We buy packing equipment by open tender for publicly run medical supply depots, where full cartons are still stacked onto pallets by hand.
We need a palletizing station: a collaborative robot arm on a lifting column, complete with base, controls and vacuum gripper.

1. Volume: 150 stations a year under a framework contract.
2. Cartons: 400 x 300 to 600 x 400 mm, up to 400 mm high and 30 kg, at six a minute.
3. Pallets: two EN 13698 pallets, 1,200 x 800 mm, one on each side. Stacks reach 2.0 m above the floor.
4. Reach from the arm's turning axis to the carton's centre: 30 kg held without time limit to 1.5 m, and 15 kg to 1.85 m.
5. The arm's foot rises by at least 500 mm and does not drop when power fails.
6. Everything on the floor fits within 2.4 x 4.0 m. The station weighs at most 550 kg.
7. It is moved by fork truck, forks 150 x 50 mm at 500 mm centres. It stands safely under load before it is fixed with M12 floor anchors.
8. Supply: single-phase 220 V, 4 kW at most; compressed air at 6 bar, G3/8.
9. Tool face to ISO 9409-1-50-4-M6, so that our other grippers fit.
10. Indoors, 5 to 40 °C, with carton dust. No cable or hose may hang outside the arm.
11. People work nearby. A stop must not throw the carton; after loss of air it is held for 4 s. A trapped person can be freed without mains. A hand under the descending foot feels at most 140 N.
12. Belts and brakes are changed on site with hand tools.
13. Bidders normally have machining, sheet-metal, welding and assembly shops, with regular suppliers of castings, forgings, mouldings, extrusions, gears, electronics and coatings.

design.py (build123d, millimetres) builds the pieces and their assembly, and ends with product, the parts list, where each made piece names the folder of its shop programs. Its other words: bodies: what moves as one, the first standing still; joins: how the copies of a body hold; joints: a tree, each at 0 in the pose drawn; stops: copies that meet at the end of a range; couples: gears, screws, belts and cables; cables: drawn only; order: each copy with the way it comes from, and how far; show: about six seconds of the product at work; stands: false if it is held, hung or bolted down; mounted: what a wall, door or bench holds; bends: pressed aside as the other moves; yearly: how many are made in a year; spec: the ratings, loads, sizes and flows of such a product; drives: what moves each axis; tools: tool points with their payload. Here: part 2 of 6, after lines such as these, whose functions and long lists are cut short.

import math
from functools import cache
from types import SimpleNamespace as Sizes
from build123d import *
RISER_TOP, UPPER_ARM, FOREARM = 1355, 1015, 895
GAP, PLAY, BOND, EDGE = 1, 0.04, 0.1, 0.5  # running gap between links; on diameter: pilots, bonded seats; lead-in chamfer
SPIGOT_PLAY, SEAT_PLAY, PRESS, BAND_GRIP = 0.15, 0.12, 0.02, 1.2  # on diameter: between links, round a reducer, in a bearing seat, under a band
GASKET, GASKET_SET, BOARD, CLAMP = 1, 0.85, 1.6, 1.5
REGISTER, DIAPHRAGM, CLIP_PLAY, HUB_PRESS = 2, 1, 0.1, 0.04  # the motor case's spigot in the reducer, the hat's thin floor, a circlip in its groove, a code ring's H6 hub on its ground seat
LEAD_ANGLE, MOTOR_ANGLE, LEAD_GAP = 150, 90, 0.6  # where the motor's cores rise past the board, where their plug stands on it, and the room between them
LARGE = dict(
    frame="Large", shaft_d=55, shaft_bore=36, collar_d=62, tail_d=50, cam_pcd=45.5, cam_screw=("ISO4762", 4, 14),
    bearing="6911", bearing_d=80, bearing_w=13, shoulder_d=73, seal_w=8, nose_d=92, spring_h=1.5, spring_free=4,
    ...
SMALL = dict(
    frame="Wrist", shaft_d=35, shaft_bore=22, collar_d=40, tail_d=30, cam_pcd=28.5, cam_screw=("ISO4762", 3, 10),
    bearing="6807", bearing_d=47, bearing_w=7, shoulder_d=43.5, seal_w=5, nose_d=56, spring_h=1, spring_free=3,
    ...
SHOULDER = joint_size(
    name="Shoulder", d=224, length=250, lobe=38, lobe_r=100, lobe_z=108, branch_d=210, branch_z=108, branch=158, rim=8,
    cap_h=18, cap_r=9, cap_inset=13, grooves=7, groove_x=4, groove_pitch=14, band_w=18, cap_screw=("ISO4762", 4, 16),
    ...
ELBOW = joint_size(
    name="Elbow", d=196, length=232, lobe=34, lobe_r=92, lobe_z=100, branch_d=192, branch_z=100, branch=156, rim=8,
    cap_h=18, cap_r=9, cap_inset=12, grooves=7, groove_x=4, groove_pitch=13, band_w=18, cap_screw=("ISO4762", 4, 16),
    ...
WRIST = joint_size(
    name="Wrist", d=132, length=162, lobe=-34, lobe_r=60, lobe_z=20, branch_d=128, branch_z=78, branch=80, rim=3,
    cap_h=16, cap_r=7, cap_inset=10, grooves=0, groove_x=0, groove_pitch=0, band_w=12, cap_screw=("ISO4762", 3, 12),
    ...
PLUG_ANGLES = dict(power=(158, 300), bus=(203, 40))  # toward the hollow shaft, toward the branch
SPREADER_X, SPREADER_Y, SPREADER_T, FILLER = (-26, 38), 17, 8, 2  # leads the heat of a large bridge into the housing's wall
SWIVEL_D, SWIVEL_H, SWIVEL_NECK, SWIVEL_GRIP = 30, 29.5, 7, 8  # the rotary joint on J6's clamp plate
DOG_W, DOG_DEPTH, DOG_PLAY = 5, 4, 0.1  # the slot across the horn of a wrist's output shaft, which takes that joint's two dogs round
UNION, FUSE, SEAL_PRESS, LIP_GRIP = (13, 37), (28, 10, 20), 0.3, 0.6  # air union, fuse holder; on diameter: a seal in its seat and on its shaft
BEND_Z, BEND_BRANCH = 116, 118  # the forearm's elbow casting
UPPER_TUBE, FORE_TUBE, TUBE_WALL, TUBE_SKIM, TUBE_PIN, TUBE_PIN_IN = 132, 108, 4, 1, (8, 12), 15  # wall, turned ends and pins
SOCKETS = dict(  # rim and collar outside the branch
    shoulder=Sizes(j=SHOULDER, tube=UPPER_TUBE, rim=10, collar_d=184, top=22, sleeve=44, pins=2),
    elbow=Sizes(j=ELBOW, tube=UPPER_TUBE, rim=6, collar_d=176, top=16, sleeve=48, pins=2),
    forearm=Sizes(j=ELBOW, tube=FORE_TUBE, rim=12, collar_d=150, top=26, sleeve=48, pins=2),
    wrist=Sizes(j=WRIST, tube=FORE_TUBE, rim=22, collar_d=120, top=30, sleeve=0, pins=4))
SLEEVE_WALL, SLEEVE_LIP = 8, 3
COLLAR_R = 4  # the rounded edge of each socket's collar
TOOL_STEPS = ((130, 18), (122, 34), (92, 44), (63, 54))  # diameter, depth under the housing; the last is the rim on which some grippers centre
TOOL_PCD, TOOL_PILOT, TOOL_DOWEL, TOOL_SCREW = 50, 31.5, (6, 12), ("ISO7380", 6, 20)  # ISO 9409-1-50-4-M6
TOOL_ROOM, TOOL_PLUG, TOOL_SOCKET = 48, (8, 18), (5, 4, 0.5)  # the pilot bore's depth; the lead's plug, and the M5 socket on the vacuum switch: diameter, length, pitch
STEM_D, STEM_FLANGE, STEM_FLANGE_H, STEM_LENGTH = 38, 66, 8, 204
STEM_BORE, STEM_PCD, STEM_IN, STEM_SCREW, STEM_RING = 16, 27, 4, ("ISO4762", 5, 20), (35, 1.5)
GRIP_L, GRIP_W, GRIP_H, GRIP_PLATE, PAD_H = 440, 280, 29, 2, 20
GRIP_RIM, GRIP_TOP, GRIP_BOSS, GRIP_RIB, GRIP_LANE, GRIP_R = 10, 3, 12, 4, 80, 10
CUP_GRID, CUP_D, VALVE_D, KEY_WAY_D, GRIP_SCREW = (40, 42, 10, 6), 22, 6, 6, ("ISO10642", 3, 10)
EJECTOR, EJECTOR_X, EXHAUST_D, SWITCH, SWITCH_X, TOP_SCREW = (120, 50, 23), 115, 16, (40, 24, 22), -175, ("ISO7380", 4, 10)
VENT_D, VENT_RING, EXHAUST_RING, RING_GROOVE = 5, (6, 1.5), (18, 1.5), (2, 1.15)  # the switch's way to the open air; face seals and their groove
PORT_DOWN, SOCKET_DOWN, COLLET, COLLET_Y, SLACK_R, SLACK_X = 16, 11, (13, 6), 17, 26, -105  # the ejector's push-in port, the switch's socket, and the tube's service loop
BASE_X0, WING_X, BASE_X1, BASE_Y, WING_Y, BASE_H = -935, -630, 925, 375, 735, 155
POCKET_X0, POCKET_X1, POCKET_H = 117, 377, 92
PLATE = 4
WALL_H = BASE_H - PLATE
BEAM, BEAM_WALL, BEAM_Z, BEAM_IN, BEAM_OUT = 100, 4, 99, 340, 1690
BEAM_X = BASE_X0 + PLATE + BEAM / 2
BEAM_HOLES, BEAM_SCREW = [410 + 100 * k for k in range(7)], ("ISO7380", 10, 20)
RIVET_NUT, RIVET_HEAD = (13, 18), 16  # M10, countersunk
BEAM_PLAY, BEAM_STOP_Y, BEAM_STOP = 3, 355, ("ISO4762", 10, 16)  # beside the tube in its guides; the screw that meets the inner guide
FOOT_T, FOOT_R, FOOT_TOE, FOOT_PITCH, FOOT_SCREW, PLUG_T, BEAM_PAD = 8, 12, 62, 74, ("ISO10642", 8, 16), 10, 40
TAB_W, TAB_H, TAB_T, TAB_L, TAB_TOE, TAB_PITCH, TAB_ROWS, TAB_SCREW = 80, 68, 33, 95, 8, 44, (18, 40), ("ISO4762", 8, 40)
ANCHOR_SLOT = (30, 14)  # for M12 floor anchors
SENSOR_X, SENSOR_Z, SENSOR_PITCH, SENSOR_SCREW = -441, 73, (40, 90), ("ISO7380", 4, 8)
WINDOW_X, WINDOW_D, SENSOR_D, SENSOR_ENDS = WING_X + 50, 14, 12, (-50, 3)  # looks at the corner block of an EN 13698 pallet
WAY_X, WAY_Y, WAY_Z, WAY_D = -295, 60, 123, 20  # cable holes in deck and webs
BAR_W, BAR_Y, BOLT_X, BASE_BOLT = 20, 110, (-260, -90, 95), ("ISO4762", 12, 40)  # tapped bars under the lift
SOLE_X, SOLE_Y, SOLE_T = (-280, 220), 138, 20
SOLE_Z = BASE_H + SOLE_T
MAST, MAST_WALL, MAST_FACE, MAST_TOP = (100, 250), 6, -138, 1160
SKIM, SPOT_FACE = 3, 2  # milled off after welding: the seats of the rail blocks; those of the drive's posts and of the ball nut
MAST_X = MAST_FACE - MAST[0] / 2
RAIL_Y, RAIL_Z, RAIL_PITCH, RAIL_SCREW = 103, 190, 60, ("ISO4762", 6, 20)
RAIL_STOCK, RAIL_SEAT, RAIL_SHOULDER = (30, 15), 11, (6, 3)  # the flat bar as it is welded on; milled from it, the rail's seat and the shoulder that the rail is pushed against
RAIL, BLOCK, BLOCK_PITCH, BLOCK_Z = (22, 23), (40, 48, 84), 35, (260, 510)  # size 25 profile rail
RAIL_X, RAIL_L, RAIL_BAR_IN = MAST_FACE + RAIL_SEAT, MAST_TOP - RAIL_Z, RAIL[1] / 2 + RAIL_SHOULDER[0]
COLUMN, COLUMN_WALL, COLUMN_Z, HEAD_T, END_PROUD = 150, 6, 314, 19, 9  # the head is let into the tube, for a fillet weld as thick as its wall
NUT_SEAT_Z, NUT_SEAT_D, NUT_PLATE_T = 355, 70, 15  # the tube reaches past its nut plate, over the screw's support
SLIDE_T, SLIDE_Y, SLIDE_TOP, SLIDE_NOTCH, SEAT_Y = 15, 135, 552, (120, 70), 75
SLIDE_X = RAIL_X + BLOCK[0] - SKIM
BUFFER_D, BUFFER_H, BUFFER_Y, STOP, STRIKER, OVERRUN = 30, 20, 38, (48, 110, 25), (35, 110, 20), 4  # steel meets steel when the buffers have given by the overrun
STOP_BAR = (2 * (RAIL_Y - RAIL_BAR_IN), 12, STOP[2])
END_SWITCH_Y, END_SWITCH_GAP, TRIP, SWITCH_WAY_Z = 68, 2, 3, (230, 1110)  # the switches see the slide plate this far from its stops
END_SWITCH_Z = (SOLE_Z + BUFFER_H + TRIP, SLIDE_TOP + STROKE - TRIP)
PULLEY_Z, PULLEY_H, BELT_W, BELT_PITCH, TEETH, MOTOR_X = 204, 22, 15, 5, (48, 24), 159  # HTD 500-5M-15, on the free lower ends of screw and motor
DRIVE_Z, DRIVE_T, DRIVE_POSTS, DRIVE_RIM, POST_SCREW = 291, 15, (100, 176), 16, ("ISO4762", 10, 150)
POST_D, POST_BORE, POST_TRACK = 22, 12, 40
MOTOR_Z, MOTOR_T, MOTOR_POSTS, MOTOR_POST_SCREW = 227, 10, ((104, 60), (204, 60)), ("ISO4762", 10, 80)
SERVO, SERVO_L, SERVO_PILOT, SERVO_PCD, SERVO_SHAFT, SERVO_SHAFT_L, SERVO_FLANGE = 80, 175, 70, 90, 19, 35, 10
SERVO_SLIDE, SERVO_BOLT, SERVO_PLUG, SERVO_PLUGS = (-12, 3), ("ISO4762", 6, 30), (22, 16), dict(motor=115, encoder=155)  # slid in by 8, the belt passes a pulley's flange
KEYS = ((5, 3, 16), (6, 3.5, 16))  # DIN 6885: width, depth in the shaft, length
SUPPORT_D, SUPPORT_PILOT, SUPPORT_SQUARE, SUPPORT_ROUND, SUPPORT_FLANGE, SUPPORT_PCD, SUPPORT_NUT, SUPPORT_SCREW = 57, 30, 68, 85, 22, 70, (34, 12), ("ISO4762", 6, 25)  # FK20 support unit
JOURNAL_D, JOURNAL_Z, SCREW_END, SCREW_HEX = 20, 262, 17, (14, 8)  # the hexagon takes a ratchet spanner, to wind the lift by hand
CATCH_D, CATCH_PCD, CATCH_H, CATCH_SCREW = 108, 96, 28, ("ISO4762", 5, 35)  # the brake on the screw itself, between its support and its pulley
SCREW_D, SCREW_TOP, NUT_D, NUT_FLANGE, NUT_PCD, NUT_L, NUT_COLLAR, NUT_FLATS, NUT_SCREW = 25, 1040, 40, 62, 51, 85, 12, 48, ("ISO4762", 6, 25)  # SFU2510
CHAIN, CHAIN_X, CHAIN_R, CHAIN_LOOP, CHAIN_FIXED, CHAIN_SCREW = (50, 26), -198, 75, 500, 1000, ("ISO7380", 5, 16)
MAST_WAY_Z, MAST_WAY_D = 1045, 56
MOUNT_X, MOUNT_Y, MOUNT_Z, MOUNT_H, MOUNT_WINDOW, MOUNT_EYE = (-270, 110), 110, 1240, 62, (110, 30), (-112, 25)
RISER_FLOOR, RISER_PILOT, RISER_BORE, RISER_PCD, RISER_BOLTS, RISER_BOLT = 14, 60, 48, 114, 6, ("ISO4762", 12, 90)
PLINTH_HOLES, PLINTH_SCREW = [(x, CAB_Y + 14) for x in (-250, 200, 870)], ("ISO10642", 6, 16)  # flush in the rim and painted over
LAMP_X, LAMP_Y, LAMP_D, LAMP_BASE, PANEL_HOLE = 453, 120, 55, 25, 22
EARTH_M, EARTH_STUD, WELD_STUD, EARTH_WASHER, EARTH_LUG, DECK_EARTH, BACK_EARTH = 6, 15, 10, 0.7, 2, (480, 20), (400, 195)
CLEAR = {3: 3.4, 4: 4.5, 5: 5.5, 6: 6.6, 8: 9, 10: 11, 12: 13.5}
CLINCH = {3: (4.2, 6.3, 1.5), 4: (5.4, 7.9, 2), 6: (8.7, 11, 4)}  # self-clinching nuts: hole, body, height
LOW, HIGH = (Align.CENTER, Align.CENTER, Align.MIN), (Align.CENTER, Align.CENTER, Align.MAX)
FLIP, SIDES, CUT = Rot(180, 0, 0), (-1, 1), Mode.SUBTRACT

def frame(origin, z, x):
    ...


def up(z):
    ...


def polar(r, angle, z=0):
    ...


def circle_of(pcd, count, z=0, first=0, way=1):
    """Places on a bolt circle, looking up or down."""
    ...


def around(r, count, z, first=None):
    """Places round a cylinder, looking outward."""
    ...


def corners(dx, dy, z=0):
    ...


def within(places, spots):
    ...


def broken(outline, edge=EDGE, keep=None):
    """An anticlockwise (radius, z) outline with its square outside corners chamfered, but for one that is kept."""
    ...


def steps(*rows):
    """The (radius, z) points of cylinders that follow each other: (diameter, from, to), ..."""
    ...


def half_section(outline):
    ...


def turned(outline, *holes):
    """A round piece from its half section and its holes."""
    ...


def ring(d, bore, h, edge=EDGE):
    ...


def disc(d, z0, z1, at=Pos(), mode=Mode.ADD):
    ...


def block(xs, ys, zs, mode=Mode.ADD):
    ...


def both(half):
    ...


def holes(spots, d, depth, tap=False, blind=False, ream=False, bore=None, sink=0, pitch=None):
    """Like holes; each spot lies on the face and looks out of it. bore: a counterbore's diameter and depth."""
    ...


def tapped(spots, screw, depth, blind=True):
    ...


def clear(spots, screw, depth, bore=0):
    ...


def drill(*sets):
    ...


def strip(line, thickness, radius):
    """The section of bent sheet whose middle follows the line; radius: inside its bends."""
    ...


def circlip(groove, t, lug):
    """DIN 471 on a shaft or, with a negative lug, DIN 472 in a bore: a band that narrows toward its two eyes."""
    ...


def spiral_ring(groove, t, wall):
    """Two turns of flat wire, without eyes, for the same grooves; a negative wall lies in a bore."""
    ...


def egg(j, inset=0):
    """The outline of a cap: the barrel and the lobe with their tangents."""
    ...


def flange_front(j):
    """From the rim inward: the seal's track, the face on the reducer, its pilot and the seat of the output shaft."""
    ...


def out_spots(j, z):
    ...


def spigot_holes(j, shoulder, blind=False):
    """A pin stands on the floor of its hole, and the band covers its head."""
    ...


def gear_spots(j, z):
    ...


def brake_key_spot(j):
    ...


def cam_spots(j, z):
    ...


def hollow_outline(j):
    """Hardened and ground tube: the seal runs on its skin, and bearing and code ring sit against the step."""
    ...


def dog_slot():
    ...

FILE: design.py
def make_wrist_output_shaft():
    with BuildPart() as piece:
        revolve(half_section(hollow_outline(WRIST)), Axis.Z)
        extrude(up(WRIST.hollow_end - WRIST.hollow_z) * dog_slot(), DOG_DEPTH, dir=(0, 0, -1), mode=CUT)
    return piece.part


def plate_outline(j):
    nose = j.rear_z - j.case_end
    floor = nose + j.bearing_w + j.spring_h
    return broken(steps((j.hub_d, nose, -j.plate_spigot), (j.stator_d - PLAY, -j.plate_spigot, 0), (j.case_d, 0, j.plate), (j.shoulder_d, j.plate, floor), (j.bearing_d + PRESS, floor, nose)))


def post_spots(j, z=0):
    return circle_of(j.case_pcd, 3, z)


def plate_holes(j):
    return (clear(circle_of(j.case_pcd, 3, j.plate, 60), j.case_screw, j.plate), tapped(post_spots(j, j.plate), j.case_screw, j.plate, blind=False),
            tapped(circle_of(j.brake_pcd, 3, j.plate), j.brake_screw, j.plate + j.plate_spigot, blind=False))


def lead_spots(j):
    """The motor's three cores and the lead of its winding's thermistor, side by side."""
    return [Rot(0, 0, LEAD_ANGLE) * Pos(0, (k - 1.5) * (j.lead_d + LEAD_GAP)) for k in range(4)]


def lead_notch(j):
    """The way out for these leads."""
    with BuildSketch() as notch:
        with Locations(Rot(0, 0, LEAD_ANGLE) * Pos(j.case_d / 2, 0)):
            RectangleRounded(j.case_d - 2 * j.notch_r, j.notch_w, 2.5)
    return notch.sketch


def rear_plate(j):
    with BuildPart() as piece:
        revolve(half_section(plate_outline(j)), Axis.Z)
        extrude(lead_notch(j), j.plate, both=True, mode=CUT)
        drill(*plate_holes(j))
    return piece.part


def make_large_rear_plate():
    return rear_plate(SHOULDER)


def make_wrist_rear_plate():
    return rear_plate(WRIST)


def spider(j, hub_d, bore):
    """A ring on three arms that reach the posts."""
    width = 2.5 * j.post_m
    with BuildSketch() as outline:
        Circle(hub_d / 2)
        with PolarLocations(j.case_pcd / 4, 3):
            SlotCenterToCenter(j.case_pcd / 2, width)
        Circle(bore / 2, mode=CUT)
        with Locations(*post_spots(j)):
            Circle(CLEAR[j.post_m] / 2, mode=CUT)
    return outline.sketch


def clamp_plate(j):
    """Carries the grommet; the ties that hold the leads to its arms are left out"""
    with BuildPart() as piece:
        extrude(spider(j, j.hollow_bore + 18, j.hollow_bore + 5), CLAMP)
    return piece.part


def make_large_clamp_plate():
    return clamp_plate(SHOULDER)


def make_wrist_clamp_plate():
    return clamp_plate(WRIST)


def drive_board(j):
    with BuildPart() as piece:
        with BuildSketch():
            Circle(j.board_d / 2)
            Circle(j.hollow_bore / 2 + 1, mode=CUT)
            with Locations(*post_spots(j)):
                Circle(j.post_m / 2 + 0.15, mode=CUT)
            for angle, r, poles, (pitch, d) in [(MOTOR_ANGLE, j.motor_r, 3, j.motor_pins), *[(a, j.plug_r, 2, j.power_pins) for a in PLUG_ANGLES["power"]]]:
                with Locations(Rot(0, 0, angle) * Pos(r, 0)):
                    with GridLocations(0, pitch, 1, poles):
                        Circle(d / 2, mode=CUT)
        extrude(amount=BOARD)
    return piece.part


def make_large_board():
    return drive_board(SHOULDER)


def make_wrist_board():
    return drive_board(WRIST)


def heat_spreader(j):
    """Lies under the bridge on insulating thermal tape, with a window for the pins of the motor's plug."""
    with BuildSketch() as outline:
        add(egg(j, j.wall + FILLER))
        panel(SPREADER_X, (SPREADER_Y, j.d), Mode.INTERSECT)
        fillet(vertices().group_by(Axis.Y)[0], 4)
        with Locations(polar(j.motor_r, MOTOR_ANGLE)):
            SlotOverall(j.motor_plug[1] + 2, j.motor_plug[0] + 2, mode=CUT)
    return flat(outline.sketch, SPREADER_T)


def make_shoulder_heat_spreader():
    return heat_spreader(SHOULDER)


def make_elbow_heat_spreader():
    return heat_spreader(ELBOW)


def gap_filler(j):
    with BuildSketch() as outline:
        add(egg(j, j.wall))
        add(egg(j, j.wall + FILLER), mode=CUT)
        panel(SPREADER_X, (0, j.d), Mode.INTERSECT)
    return flat(outline.sketch, SPREADER_T)


# ---------------------------------------------------------------- bought pieces of a joint
def race(j, d):
    """The vee of the crossed rollers."""
    middle, vee = (j.gear_z + j.hat_z) / 2 - 2, j.gear_d / 40
    return [(d / 2, middle - vee), (d / 2 + vee, middle), (d / 2, middle + vee)]


def flexspline(j):
    hat, flex = j.diaphragm_z, j.spline_bore - 0.6
    outline = [(j.race_d / 2, j.gear_z), *steps((j.gear_d, j.gear_z, j.hat_z), (j.register_d, j.hat_z, hat + DIAPHRAGM), (flex - 2, hat + DIAPHRAGM, j.cam_z[0]), (flex, j.cam_z[0], hat)), (j.race_d / 2, hat), *race(j, j.race_d)[::-1]]
    return turned(broken(outline), clear(gear_spots(j, j.gear_z), j.gear_screw, j.hat_z - j.gear_z))


def spline_holes(j):
    return (tapped(out_spots(j, j.out_z), j.out_screw, j.out_screw[2] - j.web + 2),)


def circular_spline(j):
    d, end = j.race_d - 0.1, j.diaphragm_z - 1
    return turned(broken([(d / 2, j.out_z), *race(j, d), (d / 2, end), *steps((j.spline_bore, end, j.out_z))]), *spline_holes(j))


def wave_generator(j):
    front, web, shaft, back = j.cam_z
    outline = steps((j.spline_bore - 2.7, front, back), (j.shaft_d + PLAY, back, shaft), (j.shaft_bore, shaft, web), (j.shaft_d + 4, web, front))
    return turned(broken(outline), clear(cam_spots(j, web), j.cam_screw, shaft - web))


def stator(j):
    coils_d, coils_bore = j.stator_d - 6, j.stator_bore + 4
    return turned(broken(steps((coils_d, -j.coil, 0), (j.stator_d, 0, j.stack), (coils_d, j.stack, j.stack + j.coil), (coils_bore, j.stack + j.coil, j.stack), (j.stator_bore, j.stack, 0), (coils_bore, 0, -j.coil))))


def magnet_ring(j):
    return turned(ring(j.stator_bore - 1, j.magnet_bore, j.stack))


def track_d(j):
    return j.shaft_d + 0.3 * (j.bearing_d - j.shaft_d)


def raceway(j, d):
    return [(d / 2, 0.3 * j.bearing_w), (d / 2 - j.bearing_w / 14, j.bearing_w / 2), (d / 2, 0.7 * j.bearing_w)]


def inner_ring(j):
    d, w = track_d(j), j.bearing_w
    return turned(broken([(d / 2, 0), *raceway(j, d), (d / 2, w), *steps((j.shaft_d, w, 0))]))


def outer_ring(j):
    land, d, w = j.shoulder_d, track_d(j) + 0.1, j.bearing_w
    return turned(broken([*steps((j.bearing_d, 0, w), (land, w, w - 0.5)), (d / 2, w - 0.5), *raceway(j, d)[::-1], (d / 2, 0.5), *steps((land, 0.5, 0))]))


def lip_seal(d, bore, w):
    t, d, r = min(1.5, (d - bore) / 6), d + SEAL_PRESS, (bore - LIP_GRIP) / 2
    return turned(broken([(r + t, 0), (d / 2, 0), (d / 2, w), (d / 2 - t, w), (d / 2 - t, t), (r + t + 1, t), (r + t, w - 1), (r, w - 1), (r, w - 2)]))


def tail_seal(j):
    return lip_seal(j.tail_bearing.bearing_d, j.hollow_d, j.tail_bearing.bearing_w)


def bore_clip(j):
    """The wrist's thin bearing leaves no room for eyes."""
    return spiral_ring(*j.bore_clip, -j.clip_walls[0]) if j is WRIST else circlip(*j.bore_clip, -j.clip_lugs[0])


def shaft_clip(j):
    return spiral_ring(*j.shaft_clip, j.clip_walls[1]) if j is WRIST else circlip(*j.shaft_clip, j.clip_lugs[1])


def shaft_seal(j):
    return lip_seal(j.bearing_d, j.shaft_d, j.seal_w)


def output_seal(j):
    return lip_seal(j.gear_d + 2, j.lip_d, j.out_z)


def wave_spring(j):
    return turned(ring(j.bearing_d - 1, j.shoulder_d, j.spring_h, 0))


def brake_body(j):
    bore, room = j.tail_d + 9, j.brake_pcd - 3 * j.brake_screw[1] + 2
    outline = steps((j.brake_d, 0, j.brake_h), (bore, j.brake_h, 6.2), (room, 6.2, 2.8), (bore, 2.8, 0))
    return turned(broken(outline), clear(circle_of(j.brake_pcd, 3, j.brake_h), j.brake_screw, j.brake_h))


def set_spots(j):
    return around(j.tail_d / 2 - PLAY / 2 + j.set_screw[2], 4, j.brake_h + 0.5 + j.collar_h / 2, 60)[:2]


def brake_holes(j):
    return (tapped(set_spots(j), j.set_screw, j.set_screw[2] + 0.5, blind=False),)


def brake_disc(j):
    """Keyed to the rotor shaft, and held against its shoulder by the set screws."""
    hub, lining, collar, foot = j.tail_d + 8, j.brake_pcd - 3 * j.brake_screw[1], j.brake_h + 0.5, j.journal_end - j.back_z
    outline = steps((hub, foot, 3), (lining, 3, 6), (hub, 6, collar), (j.tail_d + 2 * j.set_screw[2] - 1, collar, collar + j.collar_h), (j.tail_d, collar + j.collar_h, foot))
    with BuildPart() as piece:
        revolve(half_section(broken(outline)), Axis.Z)
        block((0, brake_key_spot(j).position.X + j.brake_key[0] + 0.3), both(j.brake_key[0] / 2 + 0.01), (foot, collar + j.collar_h), CUT)
        drill(*brake_holes(j))
    return piece.part


def motor_code_ring(j):
    foot = j.brake_h + j.collar_h + 0.5
    return turned(broken(steps((j.ring_d, foot, j.ring_top), (j.tail_d + 2, j.ring_top, j.tail), (j.tail_d - PLAY - HUB_PRESS, j.tail, foot))))


def output_code_ring(j):
    """Its hub bears on the inner ring of the bearing."""
    b, top = j.tail_bearing, j.ring_top - j.tail
    return turned(broken(steps((track_d(b) - 0.5, 0, 0.5), (j.tail_d, 0.5, top), (b.shaft_d - HUB_PRESS, top, 0))))


def reader(j):
    with BuildPart() as piece:
        extrude(spider(j, j.ring_d + 4, j.hollow_bore + 3), BOARD)
        with Locations(Pos((j.ring_d + j.tail_d) / 4, 0), Pos(-(j.tail_d + j.hollow_d) / 4, 0)):
            Box(4, 8, j.posts[0] - j.ring_top - 0.5, align=HIGH)
    return piece.part


def post(j, tier):
    h = j.posts[tier]
    with BuildPart() as piece:
        with BuildSketch():
            RegularPolygon(j.post_flats / 2, 6, major_radius=False)
        extrude(amount=h)
        disc(j.post_m, -j.post_stud, 0)
        disc(j.post_m, h - j.post_stud - 0.5, h, mode=CUT)
    return piece.part


def grommet(j):
    neck, rim = j.hollow_bore + 5, j.hollow_bore + 9
    return turned(broken(steps((rim, -1.5, 0), (neck, 0, CLAMP), (rim, CLAMP, CLAMP + 1.5), (j.hollow_bore + 2, CLAMP + 1.5, -1.5))))


def make_plug(size):
    """A keyed socket with its plug in it, as one piece"""
    deep, wide, high = size
    with BuildPart() as piece:
        Box(deep, wide, high, align=LOW)
        chamfer(piece.edges().filter_by(Axis.Z).group_by(Axis.Y)[-1], deep / 4)
        block(both(deep), (-wide, 0.4 - wide / 2), (high / 2, high / 2 + 0.5), CUT)
    return piece.part


LINER_BARB, LINER_SLIT = 0.6, 3.8


def liner(j):
    """Keeps the twisting leads off the bores of output shaft and flange; slit to spring in, and held by a rim and a barb"""
    front, rear, r = j.out_z - j.web - 0.1, j.hollow_end, j.hollow_bore / 2
    outline = [(r - 0.2, front - 0.7), (r + LINER_BARB, front), *steps((j.hollow_bore - 0.1, front, rear), (j.hollow_bore + 2, rear, rear + 1), (j.hollow_bore - 1, rear + 1, front - 0.7))]
    with BuildPart() as piece:
        revolve(half_section(outline), Axis.Z)
        block((0, j.hollow_bore), both(LINER_SLIT / 2), (front - 1, rear + 2), CUT)
    return piece.part


SWIVEL_CORE = WRIST.hollow_bore - 1
SWIVEL_FOOT = WRIST.hollow_end - SWIVEL_GRIP - WRIST.clamp_z - CLAMP


def make_swivel():
    """The fixed half of the rotary joint; air and bus enter at its side."""
    bore = SWIVEL_CORE + 0.1
    return turned(broken(steps((PANEL_HOLE, -SWIVEL_NECK, 0), (SWIVEL_D, 0, SWIVEL_H), (0, SWIVEL_H, 20.05), (bore + 5, 20.05, 3.95), (bore, 3.95, -SWIVEL_NECK))))


def make_swivel_core():
    """The turning half. It floats in the output shaft, whose slot drives its two dogs."""
    with BuildPart() as piece:
        revolve(half_section(broken(steps((SWIVEL_CORE, SWIVEL_FOOT, 4), (SWIVEL_CORE + 5, 4, 20), (0, 20, SWIVEL_FOOT)))), Axis.Z)
        with BuildSketch(Plane.XY.offset(SWIVEL_FOOT + SWIVEL_GRIP - DOG_DEPTH + EDGE)):
            Circle((WRIST.tail_bearing.shaft_d - EDGE) / 2)
            Rectangle(SWIVEL_D, DOG_W - DOG_PLAY, mode=Mode.INTERSECT)
        extrude(amount=DOG_DEPTH)
    return piece.part


def make_tool_plug():
    (d, length), (m, deep, _) = TOOL_PLUG, TOOL_SOCKET
    return turned(broken(steps((d, 0, length), (0, length, deep + 1), (m, deep + 1, 0))))


def make_air_union():
    d, length = UNION
    return turned(broken(steps((d, -length, 0), (LARGE["wires"]["air"], 0, -length)), 1))


def make_wrist_fuse():
    length, width, height = FUSE
    with BuildPart() as piece:
        block(both(length / 2), both(width / 2), both(width / 2))
        block(both(length / 3), both(width / 2 - 1), (0, height - width / 2))
    return piece.part


# ---------------------------------------------------------------- tubes and their sockets
def socket_outline(s):
    """z = 0 is the shoulder that meets the branch."""
    j, bore = s.j, s.tube - 2 * TUBE_WALL
    end, edge = 0.5 - j.band_w, (s.collar_d / 2, s.top)
    collar = steps((j.spigot_d - SPIGOT_PLAY, end, 0), (j.branch_d, 0, s.rim), (s.collar_d, s.rim, s.top))
    if not s.sleeve:
        return broken(collar + steps((s.tube - TUBE_SKIM + BOND, s.top, tube_seat(s)), (bore, tube_seat(s), end)), 1, edge)
    return broken(steps((s.tube + 2 * SLEEVE_WALL, -s.sleeve, end)) + collar + steps((s.tube - TUBE_SKIM + BOND, s.top, tube_seat(s)), (bore, tube_seat(s), -s.sleeve)), 1, edge)


def tube_seat(s):
    return SLEEVE_LIP - s.sleeve if s.sleeve else 0


def pin_wall(s):
    return SLEEVE_WALL if s.sleeve else (s.j.branch_d - s.tube) / 2


def pin_spots(s):
    return around(s.tube / 2 + pin_wall(s), s.pins, tube_seat(s) + TUBE_PIN_IN, 0)


def socket_holes(s):
    return *spigot_holes(s.j, 0, blind=bool(s.sleeve)), holes(pin_spots(s), TUBE_PIN[0], pin_wall(s) + 1.5)


def socket(name):
    with BuildPart() as piece:
        revolve(half_section(socket_outline(SOCKETS[name])), Axis.Z)
        fillet(piece.edges().filter_by(GeomType.CIRCLE).group_by(Axis.Z)[-1].sort_by(SortBy.RADIUS)[-1], COLLAR_R)
        drill(*socket_holes(SOCKETS[name]))
    return piece.part


def make_shoulder_socket():
    return socket("shoulder")


def make_elbow_socket():
    return socket("elbow")


def make_forearm_socket():
    return socket("forearm")


def make_wrist_socket():
    return socket("wrist")


UPPER_L = UPPER_ARM - SHOULDER.branch - ELBOW.branch - tube_seat(SOCKETS["shoulder"]) - tube_seat(SOCKETS["elbow"])
FORE_L = FOREARM - BEND_BRANCH - WRIST.branch - tube_seat(SOCKETS["forearm"]) - tube_seat(SOCKETS["wrist"])


UPPER_ENDS, FORE_ENDS = (SOCKETS["shoulder"], SOCKETS["elbow"]), (SOCKETS["forearm"], SOCKETS["wrist"])


def tube_outline(ends, length):
    """Drawn tube, turned true where it lies in its sockets."""
    d, (near, far) = ends[0].tube, [s.top - tube_seat(s) + 0.5 for s in ends]
    return broken(steps((d - TUBE_SKIM, 0, near), (d, near, length - far), (d - TUBE_SKIM, length - far, length), (d - 2 * TUBE_WALL, length, 0)))


def tube_holes(ends, length):
    spots = [spot for s, z in zip(ends, (TUBE_PIN_IN, length - TUBE_PIN_IN)) for spot in around((s.tube - TUBE_SKIM) / 2, s.pins, z, 0)]
    return holes(spots, TUBE_PIN[0], TUBE_WALL + 1)


def make_upper_tube():
    return turned(tube_outline(UPPER_ENDS, UPPER_L), tube_holes(UPPER_ENDS, UPPER_L))


def make_forearm_tube():
    return turned(tube_outline(FORE_ENDS, FORE_L), tube_holes(FORE_ENDS, FORE_L))


# ---------------------------------------------------------------- tool flange and gripper
TOOL_Z, TOOL_BACK = -TOOL_STEPS[-1][1], -TOOL_STEPS[2][1]  # the tool face, and the step behind its rim
TOOL_OUTLINE = broken([*steps((TOOL_STEPS[3][0], TOOL_Z, TOOL_BACK), (TOOL_STEPS[2][0], TOOL_BACK, -TOOL_STEPS[1][1]), (TOOL_STEPS[1][0], -TOOL_STEPS[1][1], -TOOL_STEPS[0][1]), (TOOL_STEPS[0][0], -TOOL_STEPS[0][1], -GAP)),
                       *flange_front(WRIST), *steps((WRIST.hollow_bore, WRIST.hollow_z, TOOL_Z + TOOL_ROOM), (TOOL_PILOT, TOOL_Z + TOOL_ROOM, TOOL_Z))], 1)
TOOL_HOLES = (clear(out_spots(WRIST, TOOL_BACK), WRIST.out_screw, WRIST.out_z - TOOL_BACK, bore=WRIST.out_z - WRIST.web - TOOL_BACK),
              tapped(circle_of(TOOL_PCD, 4, TOOL_Z, 45, -1), TOOL_SCREW, 14), holes(circle_of(TOOL_PCD, 1, TOOL_Z, 0, -1), TOOL_DOWEL[0], 6, ream=True, blind=True))
STEM_END = -STEM_LENGTH - STEM_IN
STEM_BEVEL = 1.4 * STEM_RING[1]  # crushes the O-ring into the corner of the seat
STEM_OUTLINE = broken([((STEM_D - PLAY) / 2 - STEM_BEVEL, STEM_END),
                       *steps((STEM_D - PLAY, STEM_END + STEM_BEVEL, -STEM_FLANGE_H), (STEM_FLANGE, -STEM_FLANGE_H, 0), (TOOL_PILOT - PLAY, 0, 5), (STEM_BORE, 5, STEM_END))])
STEM_HOLES = (clear(circle_of(TOOL_PCD, 4, 0, 45), TOOL_SCREW, STEM_FLANGE_H), holes(circle_of(TOOL_PCD, 1), TOOL_DOWEL[0] + 0.1, STEM_FLANGE_H),
              tapped(circle_of(STEM_PCD, 4, STEM_END, 45, -1), STEM_SCREW, 14))


def make_tool_flange():
    return turned(TOOL_OUTLINE, *TOOL_HOLES)


def make_stem():
    return turned(STEM_OUTLINE, *STEM_HOLES)


BUNG_H, BUNG_WAYS = 12, dict(air=((3, 0), 8), bus=((-3, -4), 4))  # shuts the vacuum off from the arm


def make_stem_bung():
    with BuildPart() as piece:
        with BuildSketch():
            Circle(STEM_BORE / 2 + 0.6)
            for spot, d in BUNG_WAYS.values():
                pierce([spot], d)
        extrude(amount=-BUNG_H)
    return piece.part


def grip_pockets():
    """The vacuum chamber, milled from below: x, y, length, width, depth"""
    length, width, deep = GRIP_L - 2 * GRIP_RIM, GRIP_W - 2 * GRIP_RIM, GRIP_H - GRIP_TOP
    cell_l, cell_w, lane = (length - 2 * GRIP_RIB) / 3, (width - GRIP_LANE) / 2 - GRIP_RIB, (length - GRIP_LANE) / 2
    columns = [k * (cell_l + GRIP_RIB) for k in (-1, 0, 1)]
    return ([(x, s * (width - cell_w) / 2, cell_l, cell_w, deep) for x in columns for s in SIDES] + [(s * (length - lane) / 2, 0, lane, GRIP_LANE, deep) for s in SIDES]
            + [(0, 0, GRIP_LANE + 4 * GRIP_R, GRIP_LANE, GRIP_H - GRIP_BOSS)] + [(x, s * (GRIP_LANE + GRIP_RIB) / 2, 3 * GRIP_R, 3 * GRIP_R, GRIP_BOSS) for x in columns for s in SIDES])


def grip_spots(z):
    x, y = (GRIP_L - GRIP_RIM) / 2, (GRIP_W - GRIP_RIM) / 2
    return [Pos(k * x, s * y, z) * FLIP for k in (-1, -0.5, 0, 0.5, 1) for s in SIDES] + [Pos(s * x, 0, z) * FLIP for s in SIDES]


EJECTOR_SPOTS, SWITCH_SPOTS, EXHAUST_X = [Pos(s * 45, s * 15) for s in SIDES], [Pos(s * 12, 0) for s in SIDES], 20
TOP_SPOTS = within([Pos(EJECTOR_X, 0)], EJECTOR_SPOTS) + within([Pos(SWITCH_X, 0)], SWITCH_SPOTS)
GRIP_TOP_HOLES = (holes([Pos()], STEM_BORE, GRIP_BOSS), clear(circle_of(STEM_PCD, 4, 0, 45), STEM_SCREW, GRIP_BOSS), clear(TOP_SPOTS, TOP_SCREW, GRIP_TOP), holes([Pos(EJECTOR_X + EXHAUST_X, 0)], EXHAUST_D, GRIP_TOP),
                  holes([Pos(SWITCH_X, 0)], VENT_D, GRIP_TOP))
GRIP_RIM_HOLES = (tapped(grip_spots(-GRIP_H), GRIP_SCREW, 9),)
GRIP_PLATE_HOLES = (clear(grip_spots(0), GRIP_SCREW, GRIP_PLATE),)
PAD_HOLES = (holes(grip_spots(0), KEY_WAY_D, PAD_H),)  # the key reaches the plate's screws through these


def make_gripper_body():
    with BuildPart() as piece:
        Box(GRIP_L, GRIP_W, GRIP_H, align=HIGH)
        for x, y, length, width, depth in grip_pockets():
            with BuildSketch(Plane.XY.offset(-GRIP_H)):
                with Locations((x, y)):
                    RectangleRounded(length, width, GRIP_R)
            extrude(amount=depth, mode=CUT)
        disc(STEM_D, -STEM_IN, 0, mode=CUT)
        drill(*GRIP_TOP_HOLES, *GRIP_RIM_HOLES)
    return piece.part


def make_gripper_gasket():
    """Lies on the rim and the ribs"""
    with BuildPart() as piece:
        with BuildSketch():
            Rectangle(GRIP_L, GRIP_W)
            RectangleRounded(GRIP_L - 2 * GRIP_RIM, GRIP_LANE, GRIP_R, mode=CUT)
            for x, y, length, width, _ in grip_pockets()[:6]:
                with Locations((x, y)):
                    RectangleRounded(length, width, GRIP_R, mode=CUT)
            pierce([spot.position for spot in grip_spots(0)], CLEAR[GRIP_SCREW[1]])
        extrude(amount=GASKET)
    return piece.part


CUPS = GridLocations(*CUP_GRID).locations


def perforated(d):
    with BuildSketch() as sheet:
        Rectangle(GRIP_L, GRIP_W)
        pierce(CUPS, d)
    return sheet.sketch


def make_check_valve():
    """Shuts while its cup is uncovered"""
    r, t = VALVE_D / 2, GRIP_PLATE
    return turned([*steps((VALVE_D + 4, -4, 0), (VALVE_D, 0, t)), (r + 0.4, t), (r - 0.5, t + 1.5), *steps((2, t + 1.5, -4))])


def make_gripper_plate():
    with BuildPart() as piece:
        extrude(perforated(VALVE_D), GRIP_PLATE)
        drill(*GRIP_PLATE_HOLES)
    return piece.part


def make_gripper_pad():
    with BuildPart() as piece:
        extrude(perforated(CUP_D), PAD_H)
        drill(*PAD_HOLES)
    return piece.part


EJECTOR_HOLES, SWITCH_HOLES = (tapped(EJECTOR_SPOTS, TOP_SCREW, 9),), (tapped(SWITCH_SPOTS, TOP_SCREW, 9),)
EJECTOR_PORT, SWITCH_SOCKET = frame((-EJECTOR[0] / 2, COLLET_Y, -PORT_DOWN), (-1, 0, 0), (0, 1, 0)), frame((SWITCH[0] / 2, 0, -SOCKET_DOWN), (1, 0, 0), (0, 1, 0))


def face_groove(size, at=Pos()):
    mean, (width, depth) = sum(size), RING_GROOVE
    revolve(at * half_section(steps((mean + width, -depth, 0), (mean - width, 0, -depth))), Axis(at.position, (0, 0, 1)), mode=CUT)


def make_ejector():
    with BuildPart() as piece:
        Box(*EJECTOR, align=HIGH)
        face_groove(EXHAUST_RING, Pos(EXHAUST_X, 0))
        disc(EXHAUST_D - 0.2, 0, GRIP_TOP, Pos(EXHAUST_X, 0))
        disc(EXHAUST_D - 4, -EJECTOR[2] / 2, GRIP_TOP, Pos(EXHAUST_X, 0), CUT)
        disc(12, -8, 0, frame((0, EJECTOR[1] / 2, -EJECTOR[2] / 2), (0, 1, 0), (1, 0, 0)), CUT)
        disc(COLLET[0], 0, COLLET[1], EJECTOR_PORT)
        disc(SMALL["wires"]["air"], 0, COLLET[1], EJECTOR_PORT, CUT)
        drill(*EJECTOR_HOLES)
    return piece.part


def make_vacuum_switch():
    """Its reference side breathes through the gripper's roof."""
    with BuildPart() as piece:
        Box(*SWITCH, align=HIGH)
        face_groove(VENT_RING)
        disc(VENT_D - 0.2, 0, GRIP_TOP)
        disc(VENT_D / 2, -SWITCH[2] / 3, GRIP_TOP, mode=CUT)
        disc(TOOL_SOCKET[0], 0, TOOL_SOCKET[1], SWITCH_SOCKET)
        drill(*SWITCH_HOLES)
    return piece.part


# ---------------------------------------------------------------- base: welded plate
def flat(outline, thickness, *sets):
    """A flat piece from its outline and its drilled holes."""
    with BuildPart() as piece:
        extrude(outline, thickness, dir=(0, 0, 1))
        drill(*sets)
    return piece.part


def panel(xs, ys, mode=Mode.ADD):
    with Locations((min(xs), min(ys))):
        Rectangle(max(xs) - min(xs), max(ys) - min(ys), align=Align.MIN, mode=mode)


def pierce(points, d):
    with Locations(*points):
        Circle(d / 2, mode=CUT)


def mirrored(points):
    return [(x, s * y) for x, y in points for s in SIDES]


BOLTS = mirrored((x, BAR_Y) for x in BOLT_X)
SENSOR_SPOTS = corners(*SENSOR_PITCH)
TAB_SPOTS = [(s * TAB_PITCH / 2, z) for s in SIDES for z in TAB_ROWS]
WALL_Y = BASE_Y - PLATE
DECK_NUTS = mirrored(PLINTH_HOLES)


def make_deck():
    half = [(BASE_X1, BASE_Y), (WING_X, BASE_Y), (WING_X, WING_Y), (BASE_X0, WING_Y)]
    with BuildSketch() as outline:
        Polygon(*half, *[(x, -y) for x, y in half[::-1]], align=None)
        pierce(BOLTS, CLEAR[BASE_BOLT[1]])
        pierce(mirrored([(WAY_X, WAY_Y)]), WAY_D)
        pierce(DECK_NUTS, CLINCH[PLINTH_SCREW[1]][0])
        pierce([DECK_EARTH], EARTH_M)
    return flat(outline.sketch, PLATE)

def make_side_wall():
    with BuildSketch() as outline:
        panel((WING_X, BASE_X1), (0, WALL_H))
        for s in SIDES:
            panel((s * POCKET_X0, s * POCKET_X1), (0, POCKET_H), CUT)
        pierce(within([Pos(SENSOR_X, SENSOR_Z)], SENSOR_SPOTS), CLEAR[SENSOR_SCREW[1]])
        pierce([(WINDOW_X, SENSOR_Z)], WINDOW_D)
    return flat(outline.sketch, PLATE)


def pierce_for_tabs(half):
    pierce([(s * (half - TAB_W / 2) + x, z) for s in SIDES for x, z in TAB_SPOTS], CLEAR[TAB_SCREW[1]])


BEAM_SCREWS = [y for y in BEAM_HOLES if y < WING_Y]


def make_front_wall():
    with BuildSketch() as outline:
        panel(both(WING_Y), (0, WALL_H))
        pierce([(s * y, BEAM_Z) for y in BEAM_SCREWS for s in SIDES], CLEAR[BEAM_SCREW[1]])
        pierce_for_tabs(WING_Y)
    return flat(outline.sketch, PLATE)


def make_rear_wall():
    with BuildSketch() as outline:
        panel(both(WALL_Y), (0, WALL_H))
        pierce_for_tabs(BASE_Y)
    return flat(outline.sketch, PLATE)


def make_web():
    with BuildSketch() as outline:
        panel(both(WALL_Y), (0, WALL_H))
        pierce([(s * WAY_Y, WAY_Z) for s in SIDES], WAY_D)
    return flat(outline.sketch, PLATE)


def make_pocket_roof():
    with BuildSketch() as outline:
        Rectangle(POCKET_X1 - POCKET_X0, 2 * WALL_Y)
    return flat(outline.sketch, PLATE)


def make_wing_wall():
    with BuildSketch() as outline:
        panel((BASE_Y, WING_Y - PLATE), (0, WALL_H))
    return flat(outline.sketch, PLATE)


def make_beam_guide():
    with BuildSketch() as outline:
        panel((BASE_X0 + PLATE, WING_X), (0, WALL_H))
        panel((BASE_X0, BEAM_X + BEAM / 2 + BEAM_PLAY), (BEAM_Z - BEAM / 2, WALL_H), CUT)
    return flat(outline.sketch, PLATE)


BAR_H, BAR_X = WALL_H - POCKET_H - PLATE, -(POCKET_X0 + POCKET_X1) / 2
POCKET_BAR_L, MIDDLE_BAR_L = POCKET_X1 - POCKET_X0, 2 * (POCKET_X0 - PLATE)
POCKET_BAR_HOLES = (tapped([Pos(BOLT_X[0] - BAR_X, 0)], BASE_BOLT, 22),)
MIDDLE_BAR_HOLES = (tapped([Pos(x, 0) for x in BOLT_X[1:]], BASE_BOLT, 22),)


def bar(length, width, height, *sets):
    with BuildPart() as piece:
        Box(length, width, height, align=HIGH)
        drill(*sets)
    return piece.part


def make_pocket_bar():
    return bar(POCKET_BAR_L, BAR_W, BAR_H, *POCKET_BAR_HOLES)


def make_middle_bar():
    return bar(MIDDLE_BAR_L, BAR_W, BAR_H, *MIDDLE_BAR_HOLES)


TAB_BORE = 9
TAB_HOLES = (clear([frame((TAB_T, y, z), (1, 0, 0), (0, 0, 1)) for y, z in TAB_SPOTS], TAB_SCREW, TAB_T, bore=TAB_BORE),)
TAB_SLOT_X = TAB_L - 22


def make_floor_tab():
    with BuildPart() as piece:
        with BuildSketch():
            panel((0, TAB_L), both(TAB_W / 2))
            fillet(vertices().group_by(Axis.X)[-1], 10)
            with Locations((TAB_SLOT_X, 0)):
                SlotOverall(*ANCHOR_SLOT, rotation=90, mode=CUT)
        extrude(amount=TAB_TOE)
        block((0, TAB_T), both(TAB_W / 2), (0, TAB_H))
        drill(*TAB_HOLES)
    return piece.part


# ---------------------------------------------------------------- outriggers
def box_tube(w, h, wall, length, *sets):
    with BuildPart() as piece:
        with BuildSketch():
            RectangleRounded(w, h, 2 * wall)
            RectangleRounded(w - 2 * wall, h - 2 * wall, wall, mode=CUT)
        extrude(amount=length)
        drill(*sets)
    return piece.part


BEAM_L = BEAM_OUT - BEAM_IN
FOOT_LINE = [(BEAM / 2, FOOT_T / 2), (FOOT_T / 2 - BEAM_Z, FOOT_T / 2), (FOOT_T / 2 - BEAM_Z, FOOT_TOE)]
OUTRIGGER_HOLES = (holes([spot for y in (BEAM_STOP_Y, *BEAM_HOLES) for spot in around(BEAM / 2, 2, y - BEAM_IN, 0)], RIVET_NUT[0], BEAM_WALL + 1, sink=RIVET_HEAD),
                   holes([frame((0, BEAM / 2, BEAM_L - BEAM_PAD), (0, 1, 0), (1, 0, 0))], 9, BEAM_WALL + 1))
PLUG_HOLES = (tapped(corners(FOOT_PITCH, FOOT_PITCH, PLUG_T), FOOT_SCREW, PLUG_T, blind=False),)
FOOT_HOLES = (clear(within([up(FOOT_T)], corners(FOOT_PITCH, FOOT_PITCH)), FOOT_SCREW, FOOT_T),)


def make_outrigger():
    return box_tube(BEAM, BEAM, BEAM_WALL, BEAM_L, *OUTRIGGER_HOLES)


def make_outrigger_plug():
    with BuildSketch() as outline:
        RectangleRounded(BEAM - 2 * BEAM_WALL, BEAM - 2 * BEAM_WALL, BEAM_WALL + 1)
    return flat(outline.sketch, PLUG_T, *PLUG_HOLES)


def make_outrigger_pad():
    return bar(BEAM, BEAM_PAD, BEAM_PAD)


def make_outrigger_foot():
    """z runs out of the tube's end, y is up."""
    with BuildPart() as piece:
        extrude(Plane.YZ * strip(FOOT_LINE, FOOT_T, FOOT_R), BEAM / 2, both=True)
        fillet(piece.edges().filter_by(Axis.Y).group_by(Axis.Z)[-1], 10)
        fillet(piece.edges().filter_by(Axis.Z).group_by(Axis.Y)[-1], 2 * BEAM_WALL)
        with BuildSketch(Plane.XZ.offset(BEAM_Z - FOOT_T / 2)):
            with Locations((0, FOOT_TOE - 18)):
                SlotOverall(*ANCHOR_SLOT)
        extrude(amount=FOOT_T, both=True, mode=CUT)
        drill(*FOOT_HOLES)
    return piece.part


def way_grommet(d, wall=PLATE):
    """For a hole of this diameter in this wall"""
    return turned([(d / 2 - 1, -wall - 3), (d / 2 + 0.7, -wall), *steps((d, -wall, 0), (d + 4, 0, 2), (d - 6, 2, -wall - 3))])


SENSOR_SEAT = Pos(SENSOR_X - WINDOW_X, 0)
BRACKET_HOLES = (tapped(within([up(PLATE)], SENSOR_SPOTS), SENSOR_SCREW, PLATE, blind=False), holes([up(PLATE) * SENSOR_SEAT], SENSOR_D, PLATE, tap=True, pitch=1))


def make_sensor_bracket():
    with BuildSketch() as outline:
        RectangleRounded(SENSOR_PITCH[0] + 16, SENSOR_PITCH[1] + 16, 6)
        SlotCenterPoint(SENSOR_SEAT.position / 2, SENSOR_SEAT.position, 30)
    return flat(outline.sketch, PLATE, *BRACKET_HOLES)


def make_pallet_sensor():
    return turned(broken(steps((SENSOR_D, *SENSOR_ENDS), (0, *SENSOR_ENDS[::-1]))))


# ---------------------------------------------------------------- lift
POSTS, MOTOR_POST_SPOTS, BUFFER_X = corners(*DRIVE_POSTS), [Pos(*spot) for spot in mirrored(MOTOR_POSTS)], SLIDE_X - STRIKER[0] / 2
BUFFER_STUD = ("stud", 8, 10)
SOLE_HOLES = (tapped(within([up(SOLE_T - SPOT_FACE)], POSTS), POST_SCREW, SOLE_T - SPOT_FACE, blind=False),
              tapped([Pos(BUFFER_X, s * BUFFER_Y, SOLE_T) for s in SIDES], BUFFER_STUD, SOLE_T, blind=False), tapped(within([up(SOLE_T)], MOTOR_POST_SPOTS), MOTOR_POST_SCREW, SOLE_T, blind=False))
SOLE_BOLT_HOLES = clear([Pos(x, y, SOLE_T) for x, y in BOLTS], BASE_BOLT, SOLE_T)


def sole_outline():
    with BuildSketch() as outline:
        panel(SOLE_X, both(SOLE_Y))
        fillet(vertices(), 12)
        with Locations((MAST_X, 0)):
            RectangleRounded(MAST[0] - 40, MAST[1] - 60, 12, mode=CUT)
        with Locations((MOTOR_X / 2, 0)):
            RectangleRounded(MOTOR_X + 50, 88, 20, mode=CUT)
        SlotCenterPoint(((CATCH_D + SCREW_END) / 4, 0), (0, 0), CATCH_D + 4, mode=CUT)  # pulley and brake drop in here, and slide out under the screw's end
    return outline.sketch


def make_sole_plate():
    """The drive's posts stand on two tracks, milled square to the rail seats."""
    with BuildPart() as piece:
        extrude(sole_outline(), SOLE_T, dir=(0, 0, 1))
        for x in both(DRIVE_POSTS[0] / 2):
            block((x - POST_TRACK / 2, x + POST_TRACK / 2), both(SOLE_Y), (SOLE_T - SPOT_FACE, SOLE_T), CUT)
        drill(*SOLE_HOLES, SOLE_BOLT_HOLES)
    return piece.part


MAST_L = MAST_TOP - SOLE_Z
CHAIN_SPOTS = [frame((MAST_X - MAST[0] / 2, -CHAIN_R, CHAIN_FIXED - z), (-1, 0, 0), (0, 0, 1)) for z in (10, 30)]
SWITCH_PLACES = [frame((MAST_FACE, END_SWITCH_Y * s, z), (1, 0, 0), (0, 0, 1)) for s, z in zip(SIDES, END_SWITCH_Z)]
MAST_AT = Pos(MAST_X, 0, SOLE_Z)
MAST_WAYS = [frame((CHAIN_X, -MAST[1] / 2, MAST_WAY_Z), (0, -1, 0), (1, 0, 0))]
SWITCH_WAY_X = MAST_FACE - 26
SWITCH_WAYS = [frame((SWITCH_WAY_X, s * MAST[1] / 2, z), (0, s, 0), (1, 0, 0)) for s, z in zip(SIDES, SWITCH_WAY_Z)]
MAST_HOLES = (clear(within([MAST_AT.inverse()], CHAIN_SPOTS), CHAIN_SCREW, MAST_WALL + 1), holes(within([MAST_AT.inverse()], SWITCH_PLACES), 12, MAST_WALL + 1, tap=True, pitch=1),
              holes(within([MAST_AT.inverse()], SWITCH_WAYS), WAY_D, MAST_WALL + 1))
MAST_WINDOW = holes(within([MAST_AT.inverse()], MAST_WAYS), MAST_WAY_D, MAST_WALL + 1)


def make_mast():
    return box_tube(*MAST, MAST_WALL, MAST_L, *MAST_HOLES, MAST_WINDOW)


RAIL_SPOTS = list(GridLocations(RAIL_PITCH, 0, RAIL_L // RAIL_PITCH, 1))
RAIL_BAR_HOLES = (tapped(RAIL_SPOTS, RAIL_SCREW, RAIL_SEAT, blind=False),)
RAIL_SINK = 9
BLOCK_SCREW = ("ISO4762", 6, 18)
BLOCK_HOLES = (tapped(corners(BLOCK_PITCH, BLOCK_PITCH, BLOCK[0]), BLOCK_SCREW, 8),)  # HGH25CA: M6, 8 deep


def make_rail_bar():
    with BuildPart() as piece:
        block(both(RAIL_L / 2), (RAIL_BAR_IN - RAIL_STOCK[0], RAIL_BAR_IN), (-RAIL_SEAT, 0))
        block(both(RAIL_L / 2), (RAIL[1] / 2, RAIL_BAR_IN), (0, RAIL_SHOULDER[1]))
        drill(*RAIL_BAR_HOLES)
    return piece.part


def rail_section(play=0):
    h, w = RAIL[0] + play, RAIL[1] / 2 + play
    half = [(w, 0), (w, 6), (w - 3.5, 9.5), (w - 3.5, 13), (w, 16.5), (w, h - 2), (w - 2, h)]
    with BuildSketch(Plane.YZ) as section:
        Polygon(*half, *[(-y, z) for y, z in half[::-1]], align=None)
    return section.sketch


def make_rail():
    with BuildPart() as piece:
        extrude(rail_section(), RAIL_L / 2, both=True)
        drill(clear(within([up(RAIL[0])], RAIL_SPOTS), RAIL_SCREW, RAIL[0], bore=RAIL_SINK))
    return piece.part


def make_rail_block():
    with BuildPart() as piece:
        block(both(BLOCK[2] / 2), both(BLOCK[1] / 2), (5.5, BLOCK[0] - 1))
        block(both(BLOCK[2] / 2 - 13), both(BLOCK[1] / 2), (5.5, BLOCK[0]))
        extrude(rail_section(0.04), BLOCK[2], both=True, mode=CUT)
        drill(*BLOCK_HOLES)
    return piece.part


STOP_X = MAST_FACE + STOP_BAR[1] + STOP[0] / 2
STOP_HOLES = (tapped([Pos(BUFFER_X - STOP_X, s * BUFFER_Y) for s in SIDES], BUFFER_STUD, 12),)
HARD_STOP = (BUFFER_D, BUFFER_D, BUFFER_H - OVERRUN)


def make_stop_block():
    return bar(*STOP, *STOP_HOLES)


def make_stop_bar():
    """Leads the stop's moment past the mast's thin face into the rail bars."""
    return bar(*STOP_BAR)


def make_hard_stop():
    return bar(*HARD_STOP)


def make_striker():
    """Takes two buffers with their whole faces, and the hard stop between them."""
    return bar(*STRIKER)


def make_buffer():
    return turned(broken(steps((BUFFER_STUD[1], -BUFFER_STUD[2], 0), (BUFFER_D, 0, BUFFER_H), (0, BUFFER_H, -BUFFER_STUD[2]))))


END_SWITCH_ENDS = (-12, SLIDE_X - MAST_FACE - END_SWITCH_GAP)


def make_end_switch():
    return turned(broken(steps((12, *END_SWITCH_ENDS), (0, *END_SWITCH_ENDS[::-1]))))


END_PLATE, NUT_BORE = COLUMN - 2 * COLUMN_WALL, NUT_D + 0.4
COLUMN_L = MOUNT_Z - END_PROUD - COLUMN_Z
NUT_SPOTS = [Pos(polar(NUT_PCD / 2, side + angle)) * FLIP for side in (0, 180) for angle in (-45, 0, 45)]  # DIN 69051
NUT_HOLES = (tapped(NUT_SPOTS, NUT_SCREW, NUT_PLATE_T - SPOT_FACE, blind=False),)
HEAD_HOLES = (tapped(circle_of(RISER_PCD, RISER_BOLTS, HEAD_T, 30), RISER_BOLT, HEAD_T, blind=False),)
SLIDE_SPOTS = [Pos(s * RAIL_Y, z) * spot for s in SIDES for z in BLOCK_Z for spot in corners(BLOCK_PITCH, BLOCK_PITCH, SLIDE_T)]
SLIDE_HOLES = (clear(SLIDE_SPOTS, BLOCK_SCREW, SLIDE_T),)
SLIDE_TOOLING = holes([Pos(s * 45, z, SLIDE_T) for s in SIDES for z in (225, 445)], 8.5, SLIDE_T)


def make_column():
    return box_tube(COLUMN, COLUMN, COLUMN_WALL, COLUMN_L)


def end_plate(bore):
    with BuildSketch() as outline:
        RectangleRounded(END_PLATE, END_PLATE, COLUMN_WALL + 1)
        Circle(bore / 2, mode=CUT)
    return outline.sketch


def make_nut_plate():
    """The nut's seat is z = 0."""
    with BuildPart() as piece:
        extrude(up(-SPOT_FACE) * end_plate(NUT_BORE), NUT_PLATE_T, dir=(0, 0, 1))
        disc(NUT_SEAT_D, -SPOT_FACE, 0, mode=CUT)
        drill(*NUT_HOLES)
    return piece.part


def make_column_head():
    return flat(end_plate(RISER_PILOT), HEAD_T, *HEAD_HOLES)


def slide_outline():
    with BuildSketch() as outline:
        panel(both(SLIDE_Y), (SOLE_Z + BUFFER_H, SLIDE_TOP))
        panel(both(SLIDE_NOTCH[0] / 2), (SLIDE_TOP - SLIDE_NOTCH[1], SLIDE_TOP), CUT)
        fillet(vertices(), 8)
        with Locations((0, sum(BLOCK_Z) / 2)):
            RectangleRounded(90, 90, 20, mode=CUT)
    return outline.sketch


def make_slide_plate():
    with BuildPart() as piece:
        extrude(slide_outline(), SLIDE_T, dir=(0, 0, 1))
        for s in SIDES:
            block((s * SEAT_Y, s * SLIDE_Y), (0, SLIDE_TOP), (0, SKIM), CUT)
        drill(*SLIDE_HOLES, SLIDE_TOOLING)
    return piece.part


DRIVE_TOP, MOTOR_TOP, MOTOR_RECESS = DRIVE_Z + DRIVE_T, MOTOR_Z + MOTOR_T, 3.5
SUPPORT_SPOTS, SERVO_SPOTS = circle_of(SUPPORT_PCD, 4, 0, 45), circle_of(SERVO_PCD, 4, 0, 45)
SUPPORT_HOLES = clear(within([up(SUPPORT_FLANGE)], SUPPORT_SPOTS), SUPPORT_SCREW, SUPPORT_FLANGE, bore=10)
DRIVE_HOLES = (tapped(within([up(DRIVE_T)], SUPPORT_SPOTS), SUPPORT_SCREW, DRIVE_T, blind=False), tapped(circle_of(CATCH_PCD, 3, DRIVE_T), CATCH_SCREW, DRIVE_T, blind=False))


def drive_outline(seat):
    with BuildSketch() as outline:
        RectangleRounded(*[pitch + 2 * DRIVE_RIM for pitch in DRIVE_POSTS], DRIVE_RIM)
        pierce(POSTS, CLEAR[POST_SCREW[1]])
        pierce([(0, 0)], seat)
    return outline.sketch


def make_drive_plate():
    return flat(drive_outline(SUPPORT_D + PLAY), DRIVE_T, *DRIVE_HOLES)


def motor_slot(width):
    """The motor slides in to take the belt, and out to tension it."""
    with BuildSketch() as outline:
        with Locations((MOTOR_X + sum(SERVO_SLIDE) / 2, 0)):
            SlotCenterToCenter(SERVO_SLIDE[1] - SERVO_SLIDE[0], width)
    return outline.sketch


def motor_outline():
    (x0, y), (x1, _) = MOTOR_POSTS
    slots = [motor_slot(46), *[spot * motor_slot(SERVO_BOLT[1] + 1.2) for spot in SERVO_SPOTS]]
    with BuildSketch() as outline:
        panel((x0 - DRIVE_RIM, x1 + DRIVE_RIM), both(y + DRIVE_RIM))
        fillet(vertices(), DRIVE_RIM)
        pierce(MOTOR_POST_SPOTS, CLEAR[MOTOR_POST_SCREW[1]])
        add(slots, mode=CUT)
    return outline.sketch


def motor_recess():
    return motor_slot(SERVO_PILOT + 0.2)


def make_motor_plate():
    with BuildPart() as piece:
        extrude(motor_outline(), MOTOR_T, dir=(0, 0, 1))
        extrude(up(MOTOR_T) * motor_recess(), MOTOR_RECESS, dir=(0, 0, -1), mode=CUT)
    return piece.part


POST_OUTLINE, MOTOR_POST_OUTLINE = ring(POST_D, POST_BORE, DRIVE_Z - SOLE_Z + SPOT_FACE), ring(POST_D, POST_BORE, MOTOR_Z - SOLE_Z)


def make_drive_post():
    return turned(POST_OUTLINE)


def make_motor_post():
    return turned(MOTOR_POST_OUTLINE)


def key_spot(k):
    """The floor of a keyseat, from the foot of its pulley."""
    return frame((KEYS[k][1] - PULLEY_BORE[k] / 2, 0, PULLEY_H / 2), (-1, 0, 0), (0, 0, 1))
